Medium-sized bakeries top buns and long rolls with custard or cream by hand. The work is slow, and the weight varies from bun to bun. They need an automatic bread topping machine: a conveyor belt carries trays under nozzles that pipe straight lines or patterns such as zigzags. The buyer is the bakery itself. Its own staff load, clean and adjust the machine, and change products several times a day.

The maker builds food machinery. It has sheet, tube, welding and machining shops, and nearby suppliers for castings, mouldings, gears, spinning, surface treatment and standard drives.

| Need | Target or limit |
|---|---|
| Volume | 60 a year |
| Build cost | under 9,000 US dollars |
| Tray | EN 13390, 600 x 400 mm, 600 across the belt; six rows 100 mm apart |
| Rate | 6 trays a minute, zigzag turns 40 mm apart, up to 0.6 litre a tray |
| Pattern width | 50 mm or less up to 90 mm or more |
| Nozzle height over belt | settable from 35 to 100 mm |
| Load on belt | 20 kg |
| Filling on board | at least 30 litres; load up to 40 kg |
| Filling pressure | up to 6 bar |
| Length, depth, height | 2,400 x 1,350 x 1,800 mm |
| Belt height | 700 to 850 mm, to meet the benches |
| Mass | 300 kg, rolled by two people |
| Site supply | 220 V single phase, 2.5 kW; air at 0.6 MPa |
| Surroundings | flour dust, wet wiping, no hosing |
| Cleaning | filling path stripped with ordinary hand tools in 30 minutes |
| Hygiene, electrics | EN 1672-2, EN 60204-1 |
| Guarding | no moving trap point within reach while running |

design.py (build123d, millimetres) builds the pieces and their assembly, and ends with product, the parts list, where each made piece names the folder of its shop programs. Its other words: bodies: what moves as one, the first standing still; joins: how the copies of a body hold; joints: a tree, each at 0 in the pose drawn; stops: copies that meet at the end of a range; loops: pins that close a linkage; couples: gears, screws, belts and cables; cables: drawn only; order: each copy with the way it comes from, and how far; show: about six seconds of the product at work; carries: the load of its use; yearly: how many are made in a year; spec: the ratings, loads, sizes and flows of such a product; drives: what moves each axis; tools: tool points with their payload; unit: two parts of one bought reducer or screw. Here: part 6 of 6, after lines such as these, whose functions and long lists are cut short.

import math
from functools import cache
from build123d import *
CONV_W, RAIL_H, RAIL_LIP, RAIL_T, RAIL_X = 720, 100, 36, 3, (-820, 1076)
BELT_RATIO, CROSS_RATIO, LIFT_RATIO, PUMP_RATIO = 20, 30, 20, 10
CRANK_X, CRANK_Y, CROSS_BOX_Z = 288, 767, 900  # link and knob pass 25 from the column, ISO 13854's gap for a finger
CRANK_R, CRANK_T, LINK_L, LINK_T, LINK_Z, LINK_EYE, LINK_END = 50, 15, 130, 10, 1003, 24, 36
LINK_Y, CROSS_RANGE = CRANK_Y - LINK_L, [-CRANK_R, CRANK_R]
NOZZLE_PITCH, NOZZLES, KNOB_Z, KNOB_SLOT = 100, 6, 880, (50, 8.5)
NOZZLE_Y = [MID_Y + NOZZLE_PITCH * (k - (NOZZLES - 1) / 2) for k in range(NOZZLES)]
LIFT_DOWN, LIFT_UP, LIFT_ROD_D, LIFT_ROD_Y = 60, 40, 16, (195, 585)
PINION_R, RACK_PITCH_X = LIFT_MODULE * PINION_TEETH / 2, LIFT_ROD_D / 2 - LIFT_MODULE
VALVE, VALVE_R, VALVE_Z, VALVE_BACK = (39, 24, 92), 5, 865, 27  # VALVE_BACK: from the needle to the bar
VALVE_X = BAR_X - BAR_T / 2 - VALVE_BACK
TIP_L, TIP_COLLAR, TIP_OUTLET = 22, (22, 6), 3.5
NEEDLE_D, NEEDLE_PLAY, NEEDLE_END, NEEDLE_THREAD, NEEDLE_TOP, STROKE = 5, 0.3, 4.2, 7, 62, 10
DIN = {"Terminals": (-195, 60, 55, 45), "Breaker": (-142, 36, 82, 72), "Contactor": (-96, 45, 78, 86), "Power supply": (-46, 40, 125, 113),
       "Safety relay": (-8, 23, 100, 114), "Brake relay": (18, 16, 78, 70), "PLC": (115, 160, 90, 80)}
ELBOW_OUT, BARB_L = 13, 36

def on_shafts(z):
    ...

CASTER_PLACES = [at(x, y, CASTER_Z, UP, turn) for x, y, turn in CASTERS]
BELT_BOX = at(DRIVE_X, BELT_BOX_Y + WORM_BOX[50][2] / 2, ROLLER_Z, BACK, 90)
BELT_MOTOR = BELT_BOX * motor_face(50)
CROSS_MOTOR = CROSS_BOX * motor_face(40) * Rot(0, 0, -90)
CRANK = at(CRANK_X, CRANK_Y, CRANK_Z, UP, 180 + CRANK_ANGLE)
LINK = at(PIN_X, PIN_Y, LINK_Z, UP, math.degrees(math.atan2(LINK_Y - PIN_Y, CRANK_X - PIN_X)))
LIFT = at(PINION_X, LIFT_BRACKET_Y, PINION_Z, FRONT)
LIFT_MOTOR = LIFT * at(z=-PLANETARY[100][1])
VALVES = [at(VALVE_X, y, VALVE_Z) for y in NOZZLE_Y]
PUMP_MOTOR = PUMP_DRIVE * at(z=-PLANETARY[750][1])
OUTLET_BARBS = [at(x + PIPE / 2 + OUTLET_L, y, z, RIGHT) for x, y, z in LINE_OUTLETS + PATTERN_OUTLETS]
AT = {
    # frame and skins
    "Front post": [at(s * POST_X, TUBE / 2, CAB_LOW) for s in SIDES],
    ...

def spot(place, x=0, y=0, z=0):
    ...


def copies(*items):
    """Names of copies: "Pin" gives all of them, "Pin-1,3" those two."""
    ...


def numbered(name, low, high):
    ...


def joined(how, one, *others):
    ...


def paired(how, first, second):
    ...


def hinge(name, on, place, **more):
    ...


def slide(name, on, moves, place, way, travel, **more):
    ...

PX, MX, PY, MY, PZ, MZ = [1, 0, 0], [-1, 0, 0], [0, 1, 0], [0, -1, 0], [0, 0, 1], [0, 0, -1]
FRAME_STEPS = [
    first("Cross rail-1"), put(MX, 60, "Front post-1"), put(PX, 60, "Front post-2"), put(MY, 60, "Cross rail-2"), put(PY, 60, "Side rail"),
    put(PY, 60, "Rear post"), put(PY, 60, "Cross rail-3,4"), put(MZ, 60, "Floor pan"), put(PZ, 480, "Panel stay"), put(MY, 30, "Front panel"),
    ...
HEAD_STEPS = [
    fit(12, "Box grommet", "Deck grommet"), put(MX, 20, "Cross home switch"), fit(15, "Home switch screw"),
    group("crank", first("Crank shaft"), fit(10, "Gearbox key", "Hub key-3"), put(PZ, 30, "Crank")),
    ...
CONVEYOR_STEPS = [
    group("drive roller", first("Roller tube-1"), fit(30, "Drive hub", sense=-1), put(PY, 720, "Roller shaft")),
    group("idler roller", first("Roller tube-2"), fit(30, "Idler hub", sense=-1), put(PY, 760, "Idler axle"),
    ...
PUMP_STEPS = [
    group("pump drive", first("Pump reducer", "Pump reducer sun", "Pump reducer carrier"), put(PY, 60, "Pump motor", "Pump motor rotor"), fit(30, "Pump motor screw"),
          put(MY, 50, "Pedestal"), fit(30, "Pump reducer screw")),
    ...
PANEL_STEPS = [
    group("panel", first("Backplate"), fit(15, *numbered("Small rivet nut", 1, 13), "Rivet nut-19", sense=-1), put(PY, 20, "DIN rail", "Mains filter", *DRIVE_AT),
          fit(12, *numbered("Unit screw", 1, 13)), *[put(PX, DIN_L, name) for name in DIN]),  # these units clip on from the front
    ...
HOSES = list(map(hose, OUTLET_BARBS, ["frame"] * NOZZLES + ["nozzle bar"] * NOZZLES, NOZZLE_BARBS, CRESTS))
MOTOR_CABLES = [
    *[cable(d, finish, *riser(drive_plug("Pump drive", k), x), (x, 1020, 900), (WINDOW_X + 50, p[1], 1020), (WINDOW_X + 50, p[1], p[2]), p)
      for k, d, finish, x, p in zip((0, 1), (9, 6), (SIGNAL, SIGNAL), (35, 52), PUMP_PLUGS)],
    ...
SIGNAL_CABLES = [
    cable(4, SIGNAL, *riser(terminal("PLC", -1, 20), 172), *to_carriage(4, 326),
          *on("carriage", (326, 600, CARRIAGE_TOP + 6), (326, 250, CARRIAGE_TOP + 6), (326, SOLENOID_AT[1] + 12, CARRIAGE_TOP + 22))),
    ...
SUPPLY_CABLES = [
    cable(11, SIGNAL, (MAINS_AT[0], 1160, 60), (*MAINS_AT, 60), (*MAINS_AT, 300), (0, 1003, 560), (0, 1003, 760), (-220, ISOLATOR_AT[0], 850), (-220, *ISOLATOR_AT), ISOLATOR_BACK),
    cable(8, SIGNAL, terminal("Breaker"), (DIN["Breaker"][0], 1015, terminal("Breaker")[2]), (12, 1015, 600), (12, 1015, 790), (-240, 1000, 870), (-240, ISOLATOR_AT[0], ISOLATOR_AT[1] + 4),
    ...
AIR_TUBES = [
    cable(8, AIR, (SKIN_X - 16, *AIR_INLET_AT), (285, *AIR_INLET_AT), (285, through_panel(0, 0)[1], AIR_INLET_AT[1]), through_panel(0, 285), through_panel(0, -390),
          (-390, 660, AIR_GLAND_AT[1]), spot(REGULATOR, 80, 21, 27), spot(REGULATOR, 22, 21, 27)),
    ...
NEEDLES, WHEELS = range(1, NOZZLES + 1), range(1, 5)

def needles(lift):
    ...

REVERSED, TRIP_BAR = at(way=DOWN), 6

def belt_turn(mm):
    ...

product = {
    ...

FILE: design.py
    "bodies": {
        "frame": [],
        "belt": copies("Roller tube-1", "Drive hub", "Roller shaft", "Roller key", "Bearing insert", "Insert screw", "Belt worm wheel"),
        "belt motor": copies("Belt motor rotor", "Belt worm"),
        "idler": copies("Roller tube-2", "Idler hub", "Idler bearing outer"),
        "return roller": copies("Return tube", "Return bush"),
        "tray": copies("Crumb tray", "Tray end", "Bung"),
        "hopper lid": copies("Hopper lid"),
        "cross crank": copies("Crank shaft", "Gearbox key", "Hub key-3", "End washer", "End screw", "Crank", "Crank pin", "Crank knob", "Link bearing inner-1", "Cross worm wheel"),
        "cross motor": copies("Cross motor rotor", "Cross worm"),
        "link": copies("Link", "Link bearing outer"),
        "carriage": copies("Carriage plate", "Guide block", "Riser", "Block screw", "Riser screw", "Apron", "Apron screw", "Carriage pin", "Pin washer", "Pin screw",
                           "Link bearing inner-2", "Solenoid valve", "Solenoid coil", "Solenoid screw", "Lift bracket", "Bracket screw", "Lift reducer", "Lift motor",
                           "Lift reducer screw", "Lift motor screw", "Pinion guard", "Pinion guard screw", "Rack bush", "Ball bushing", "Bushing screw", "Lift home switch",
                           "Cable bracket", "Cable bracket screw", "Five-way gland-2"),
        "lift pinion": copies("Pinion", "Pinion screw", "Lift reducer carrier"),
        "lift motor": copies("Lift motor rotor", "Lift reducer sun"),
        "nozzle bar": copies("Nozzle bar", "Rack", "Rack bolt", "Lift rod", "Rod stud", "Stop collar", "Buffer", "Buffer screw", "Home flag", "Flag nut", "Valve body", "Valve knob",
                             "Tip-1,2,3,4,5,6", "Tip ring-1,2,3,4,5,6", "Needle seal", "Cylinder", "Air elbow", "Air tee", "Hose elbow",
                             *numbered("Hose end", 19, 24), *numbered("Hose clip", 19, 24)),
        **{f"needle {k}": copies(f"Needle-{k}", f"Needle nut-{k}", f"Piston-{k}") for k in NEEDLES},
        "pump": copies("Drive shaft", "Rotor-1", "Rotor shim-1", "Rotor key-1", "Rotor cap-1", "Hub ring-1,3", "Pump bearing inner-1,3", "Timing gear-1", "Hub key-1", "Circlip-1",
                       "Coupling", "Coupling key", "Pump reducer carrier"),
        "pump idler": copies("Idle shaft", "Rotor-2", "Rotor shim-2", "Rotor key-2", "Rotor cap-2", "Hub ring-2,4", "Pump bearing inner-2,4", "Timing gear-2", "Hub key-2", "Circlip-2"),
        "pump motor": copies("Pump motor rotor", "Pump reducer sun"),
        "line valve": copies("Valve ball"),
        **{f"caster swivel {k}": copies(f"Caster fork-{k}") for k in WHEELS},
        **{f"caster wheel {k}": copies(f"Caster wheel-{k}") for k in WHEELS},
    },
    # All welds are TIG, and the skins' seams are welded shut; the pipes are purged, and the valves are welded with their seals taken out. The pane is glued with silicone.
    "joins": [
        *joined("weld", "Front post-1", "Cross rail-1,2", "Side rail-1,2", "Corner plate-1", "Rail lug-1"),
        *joined("weld", "Front post-2", "Cross rail-1,2", "Side rail-3,4", "Corner plate-2", "Rail lug-3"),
        *joined("weld", "Rear post-1", "Cross rail-3,4,6", "Side rail-1,2", "Corner plate-3", "Roof rail-2", "Roof tie-1", "Column left"),
        *joined("weld", "Rear post-2", "Cross rail-3,4,6", "Side rail-3,4", "Corner plate-4", "Roof rail-2", "Roof tie-2", "Column right", "Box back"),
        *joined("weld", "Column post-1", "Side rail-2", "Cross rail-5", "Roof rail-1", "Roof tie-1", "Column front", "Column left"),
        *joined("weld", "Column post-2", "Side rail-4", "Cross rail-5", "Roof rail-1", "Roof tie-2", "Column front", "Column right", "Arm beam", "Shelf plate", "Box back"),
        *paired("weld", "Side rail-1,3,1,3,2,4", "Corner plate"), *paired("weld", "Side rail-2,4", "Rail lug-2,4"),
        *joined("weld", "Front panel", "Front post", "Cross rail-1,2"), *joined("weld", "Left panel", "Side rail-1,2"), *joined("weld", "Right panel", "Side rail-3,4"),
        *joined("weld", "Floor pan", "Side rail-1,3", "Cross rail-1,3", "Panel stay"), *joined("weld", "Deck", "Side rail-2,4", "Cross rail-2,4", "Panel stay"),
        *joined("weld", "Motor bay", "Column post-1", "Rear post-1", "Column front", "Column left", "Roof rail"), *joined("weld", "Roof", "Roof rail"), *joined("weld", "Pump shelf", "Cross rail-5,6", "Column front"),
        *joined("weld", "Deck", "Column front", "Column left", "Column right"), *joined("weld", "Gearbox shelf", "Shelf plate"),
        *joined("glue", "Rear foam", "Rear cover"), *joined("glue", "Column foam", "Column cover"), *joined("glue", "Box foam", "Box lid"),
        *joined("weld", "Box shell", "Box end", "Box frame", "Box back"), *joined("weld", "Arm hood", "Arm cheek", "Window cheek"), *joined("glue", "Arm pane", "Window cheek"),
        *joined("weld", "Cross member", "Front rail", "Rear rail", "Slider bed"),
        *joined("weld", "Front rail", "Return plate-1", "Line post-1"), *joined("weld", "Rear rail", "Return plate-2", "Line post-2"),
        *paired("weld", "Tray cradle", "Cradle foot"), *paired("weld", "Leg", "Leg head"), *paired("weld", "Leg", "Leg base"), *joined("weld", "Tray runner", "Tray cradle"),
        *paired("weld", "Return plate", "Rod lug"), *joined("weld", "Scraper holder", "Return plate"), *joined("weld", "Nip guard", "Return plate"), *paired("weld", "Line post", "Post cap"),
        *joined("weld", "Drive hub", "Roller tube-1", "Roller shaft"),
        *joined("weld", "Idler hub", "Roller tube-2"), *joined("weld", "Crumb tray", "Tray end"),
        *joined("weld", "Pump body", "Neck ferrule", "Ferrule-2"), *joined("weld", "Hopper", "Hopper ferrule"),
        *joined("weld", "Tee-1", "Ferrule-1", "Elbow-1", "Spool-1"), *joined("weld", "Spool-3", "Elbow-1", "Tee-3"), *joined("weld", "Line valve", "Spool-1", "Ferrule-3"),
        *joined("weld", "Spool-2", "Ferrule-4", "Elbow-2"), *joined("weld", "Tee-2", "Elbow-2", "Line manifold"), *joined("weld", "Tee-3", "Pattern manifold"),
        *paired("weld", "Line manifold", "Ferrule-5,6"), *paired("weld", "Pattern manifold", "Ferrule-7,8"), *joined("weld", "Pattern manifold-2", "Manifold lug"),
        *paired("weld", "Line manifold-1,1,1,2,2,2", "Throttle"), *paired("weld", "Pattern manifold-1,1,1,2,2,2", "Throttle-7,8,9,10,11,12"),
        *joined("clamp", "Neck clamp", "Neck ferrule", "Hopper ferrule"), *paired("clamp", "Clamp-1,1,2,2,3,4,5,6", "Ferrule"), *paired("clamp", "Clamp-3,4,5", "Blind cap"),
        *joined("clamp", "Clamp-6", "Pressure switch"),
        *[[end, barb, "press"] for end, barb in zip(copies("Hose end"), copies("Throttle", "Line nozzle", "Hose elbow"))], *paired("clamp", "Hose clip", "Hose end"),
        *paired("press", "Idler hub", "Idler bearing outer"), *joined("press", "Idler axle", "Idler bearing inner"), *joined("press", "Return tube", "Return bush"),
        *joined("press", "Link", "Link bearing outer"), *joined("press", "Crank", "Crank shaft"),
        *joined("press", "Rack bush", "Carriage plate"), *paired("press", "Needle seal", "Valve body"),
        *joined("press", "Drive shaft", "Pump bearing inner-1,3", "Timing gear-1"), *joined("press", "Idle shaft", "Pump bearing inner-2,4", "Timing gear-2"),
        *joined("press", "Gear case", "Pump dowel-1,2", "Front oil seal"), *joined("press", "Pump foot", "Pump dowel-3,4,5,6"), *joined("press", "Pump body", "Cream seal"), *joined("press", "Oil seal", "Gear lid"),
        *paired("clamp", "Stop collar", "Lift rod"), *joined("clamp", "Coupling", "Drive shaft", "Pump reducer carrier"),
        *paired("crimp", "Rear post-1,1,1,1,1,1,2,2,2,2,2,2", "Rivet nut"), *paired("crimp", "Panel stay-1,1,1,2,2,2", "Rivet nut-13,14,15,16,17,18"),
        *joined("crimp", "Backplate", *numbered("Small rivet nut", 1, 13), "Rivet nut-19"), *joined("crimp", "Left panel", "Small rivet nut-14,15"),
        *joined("crimp", "Box frame", *numbered("Small rivet nut", 16, 19)),
        *joined("crimp", "Front rail", "Large rivet nut-1,2,21,22,25,26,27,28"), *joined("crimp", "Rear rail", *numbered("Large rivet nut", 3, 9), "Large rivet nut-23,24,29,30,31,32"), *joined("crimp", "Pump shelf", "Large rivet nut-20"),
        *joined("crimp", "Line post-1", *numbered("Large rivet nut", 10, 14)), *joined("crimp", "Line post-2", *numbered("Large rivet nut", 15, 19)),
        *joined("snap", "Circlip-1", "Drive shaft"), *joined("snap", "Circlip-2", "Idle shaft"), *joined("snap", "Circlip-3,4", "Idler axle"), *joined("snap", "Bung", "Crumb tray"),
        *joined("snap", "Box grommet", "Box back"), *joined("snap", "Deck grommet", "Deck"),
        # These units grip their sheet or rail by their own back nuts, brackets or spring clips, which aren't drawn
        *joined("clamp", "Box shell", "Screen", "Button", "Stop button"), *joined("clamp", "DIN rail", *DIN), *joined("clamp", "Photocell", "Eye bracket"),
        *joined("clamp", "Isolator", "Column left"), *joined("clamp", "Rear cover", "Fan", "Exit filter"), *joined("clamp", "Cable bracket", "Five-way gland-2"),
        *joined("clamp", "Column front", "Small gland", "Five-way gland-1", "Three-way gland-1"), *joined("clamp", "Three-way gland-2", "Left panel"),
        *joined("clamp", "Gland-1", "Floor pan"), *joined("clamp", "Gland-2,3", "Left panel"), *joined("clamp", "Gland-4,5,6", "Motor bay"), *joined("clamp", "Air inlet", "Right panel"),
    ],

    "joints": [
        # Forward, the belt carries from right to left.
        hinge("belt", "frame", BELT_BOX * REVERSED), hinge("belt motor", "frame", BELT_MOTOR), hinge("idler", "frame", AT["Idler axle"][0] * REVERSED),
        hinge("return roller", "frame", AT["Return tube"][0]),
        hinge("cross crank", "frame", CRANK), hinge("cross motor", "frame", CROSS_MOTOR), hinge("link", "cross crank", LINK),
        slide("cross", "frame", "carriage", AT["Guide block"][0], PY, CROSS_RANGE),
        slide("lift", "carriage", "nozzle bar", AT["Rack"][0], PZ, [-LIFT_DOWN, LIFT_UP]),
        hinge("lift pinion", "carriage", LIFT), hinge("lift motor", "carriage", LIFT_MOTOR),
        # One solenoid valve works all six needles together
        *[slide(f"needle {k}", "nozzle bar", f"needle {k}", p, PZ, [0, STROKE]) for k, p in zip(NEEDLES, VALVES)],
        # Forward, the lobes carry the cream down along the chamber's walls.
        hinge("pump", "frame", on_shafts(0)[0] * REVERSED), hinge("pump idler", "frame", on_shafts(0)[1] * REVERSED), hinge("pump motor", "frame", PUMP_MOTOR * REVERSED),
        hinge("line valve", "frame", AT["Valve ball"][0], range=[0, 90], holds_by=["Valve ball-1", "Line valve-1"]),
        slide("tray", "frame", "tray", AT["Crumb tray"][0], MY, [0, CONV_W], loose=True),
        slide("hopper lid", "frame", "hopper lid", AT["Hopper lid"][0], PZ, [0, 40], loose=True),
        *[hinge(f"caster swivel {k}", "frame", p) for k, p in zip(WHEELS, CASTER_PLACES)],
        *[hinge(f"caster wheel {k}", f"caster swivel {k}", p) for k, p in zip(WHEELS, AT["Caster wheel"])],
    ],
    "stops": [
        {"joint": "lift", "at": -LIFT_DOWN, "between": ["Buffer-1", "Ball bushing-1"]}, {"joint": "lift", "at": LIFT_UP, "between": ["Stop collar-1", "Ball bushing-1"]},
        *[{"joint": f"needle {k}", "at": 0, "between": [f"Needle-{k}", f"Tip-{k}"]} for k in NEEDLES],
        *[{"joint": f"needle {k}", "at": STROKE, "between": [f"Piston-{k}", f"Cylinder-{k}"]} for k in NEEDLES],
    ],
    "loops": [{"between": ["link", "carriage"], "at": [CRANK_X, LINK_Y, LINK_Z + LINK_T / 2], "axis": PZ}],
    "couples": [
        {"follows": "belt motor", "drive": "belt", "ratio": BELT_RATIO, "between": ["Belt worm-1", "Belt worm wheel-1"], "unit": True},
        {"follows": "idler", "drive": "belt", "between": ["Roller tube-2", "Roller tube-1"], "belt": "Belt-1"},
        # The return roller lies against the outside of the belt's lower run, so it turns the other way; the belt isn't crossed
        {"follows": "return roller", "drive": "belt", "between": ["Return tube-1", "Roller tube-1"], "belt": "Belt-1", "crossed": True},
        {"follows": "cross motor", "drive": "cross crank", "ratio": CROSS_RATIO, "between": ["Cross worm-1", "Cross worm wheel-1"], "unit": True},
        {"follows": "lift pinion", "drive": "lift", "ratio": -math.degrees(1 / PINION_R), "between": ["Pinion-1", "Rack-1"]},
        {"follows": "lift motor", "drive": "lift pinion", "ratio": LIFT_RATIO, "between": ["Lift reducer sun-1", "Lift reducer carrier-1"], "unit": True},
        {"follows": "pump idler", "drive": "pump", "ratio": -1, "between": ["Timing gear-2", "Timing gear-1"]},
        {"follows": "pump motor", "drive": "pump", "ratio": PUMP_RATIO, "between": ["Pump reducer sun-1", "Pump reducer carrier-1"], "unit": True},
    ],
    # Motor torque x ratio x efficiency (worm 0.72 and 0.66, planetary 0.9); peaks are held to what the gearing bears.
    # The crank's gearing would bear 45 N m, but the controller holds it to 10, 17.5 or 25 N m, by the pin's seat.
    # A pressure switch on the rear manifold, which no valve parts from the pump, takes the pump's torque off at 6 bar; the hoses bear 12.
    # Air at 0.6 MPa opens a needle with 104 N and shuts it with 120 N, less friction; the cream holds against it with 12 N.
    "drives": [
        {"joint": "belt", "by": ["Belt motor-1", "Belt motor rotor-1"], "rated": 18, "peak": 54, "speed": belt_turn(500)},
        {"joint": "cross crank", "by": ["Cross motor-1", "Cross motor rotor-1"], "rated": 25, "peak": 45, "speed": 600},
        {"joint": "lift", "by": ["Lift motor-1", "Lift motor rotor-1"], "rated": 360, "peak": 800, "speed": 150, "brake": True},
        {"joint": "pump", "by": ["Pump motor-1", "Pump motor rotor-1"], "rated": 21, "peak": 60, "speed": 1800},
        *[{"joint": f"needle {k}", "by": [f"Cylinder-{k}", f"Piston-{k}"], "rated": 85, "peak": 100, "speed": 100} for k in NEEDLES],
    ],
    "tools": [{"on": "Tip-3", "at": [VALVE_X, NOZZLE_Y[2], VALVE_Z - TIP_L], "payload_kg": 1}],
    # 220 V single phase, 12 A: cord, isolator, breaker C16 with 30 mA trip, filter, contactor, then the four drives (pump 4.2 A, belt and cross 2.8 A, lift 1.1 A).
    #   Each drive reaches its motor by a power cable and an encoder cable; the lift's power cable also has the two cores of its brake.
    # 24 V, 5 A, from the power supply behind the breaker: PLC, screen, safety relay, fan and sensors.
    # 24 V through the safety relay: the drives' safe torque off inputs, the contactor's coil, the brake relay's contact, and the PLC's output for the solenoid valve.
    # PLC inputs, two home switches, air pressure switch, start and halt buttons, the safety relay's state. Outputs: a control cable to each drive, the solenoid valve.
    # The lift drive's brake output works the brake relay's coil, so the brake opens only while the servo holds the bar and the safety relay is closed.
    # The cream's pressure switch lies in series with the pump drive's safe torque off inputs.
    # The stop button's two contacts open the safety relay: the drives' torque goes off, the contactor drops, the lift's brake falls, and the solenoid valve
    #   springs back and shuts the needles. The relay closes again only on the third button, its reset.
    # Earth: the cord's core goes to a screw of its own on the welded frame, a second screw bonds the backplate, and each motor is earthed through its power cable.
    # Air, 0.6 MPa: inlet valve, filter regulator outside the left panel, solenoid valve on the carriage, two chains of tubes to the six cylinders.
    # The five lines to the carriage are high-flex types, and a gland grips them at each end of their loop.
    "cables": HOSES + MOTOR_CABLES + SIGNAL_CABLES + SUPPLY_CABLES + AIR_TUBES,
    "order": [step for steps in FRAME_STEPS + HEAD_STEPS + CONVEYOR_STEPS + PUMP_STEPS + PANEL_STEPS for step in steps],
    "show": [
        {"move": {"belt": belt_turn(200), "lift": 25}, "seconds": 1},
        {"move": {"lift": -30}, "seconds": 0.6},
        {"move": needles(STROKE), "seconds": 0.2},
        {"move": {"cross crank": 720, "pump": 540, "belt": belt_turn(360)}, "seconds": 3, "steady": True},
        {"move": {"pump": 520, **needles(0)}, "seconds": 0.2},
        {"move": {"lift": 0, "belt": belt_turn(560)}, "seconds": 1},
    ],
    "carries": [{"on": ["Slider bed-1"], "newtons": 200}, {"on": ["Hopper-1"], "newtons": 400}],
    "spec": {"grams": 260000, "size": [2130, 1200, 1600], "volts": 220, "watts": 2500,
             "loads": [{"in": "Pump body-1", "bar": TRIP_BAR}, {"in": "Pattern manifold-1", "bar": TRIP_BAR}],
             # Two stretches of the cream's way: through a needle valve, and from the pump's manifold through the line valve
             "flows": [{"of": "cream", "bar": TRIP_BAR, "in": spot(AT["Hose elbow"][0], 0, BARB_L - 3, ELBOW_OUT), "out": spot(VALVES[0], z=2 - TIP_L),
                        "open": {"needle 1": STROKE}, "shut": {"needle 1": 0}, "bore": 3},
                       {"of": "cream", "bar": TRIP_BAR, "in": spot(OUTLET_BARBS[NOZZLES], z=-3), "out": spot(OUTLET_BARBS[0], z=-3),
                        "open": {"line valve": 90}, "shut": {"line valve": 0}, "bore": 6}]},
}
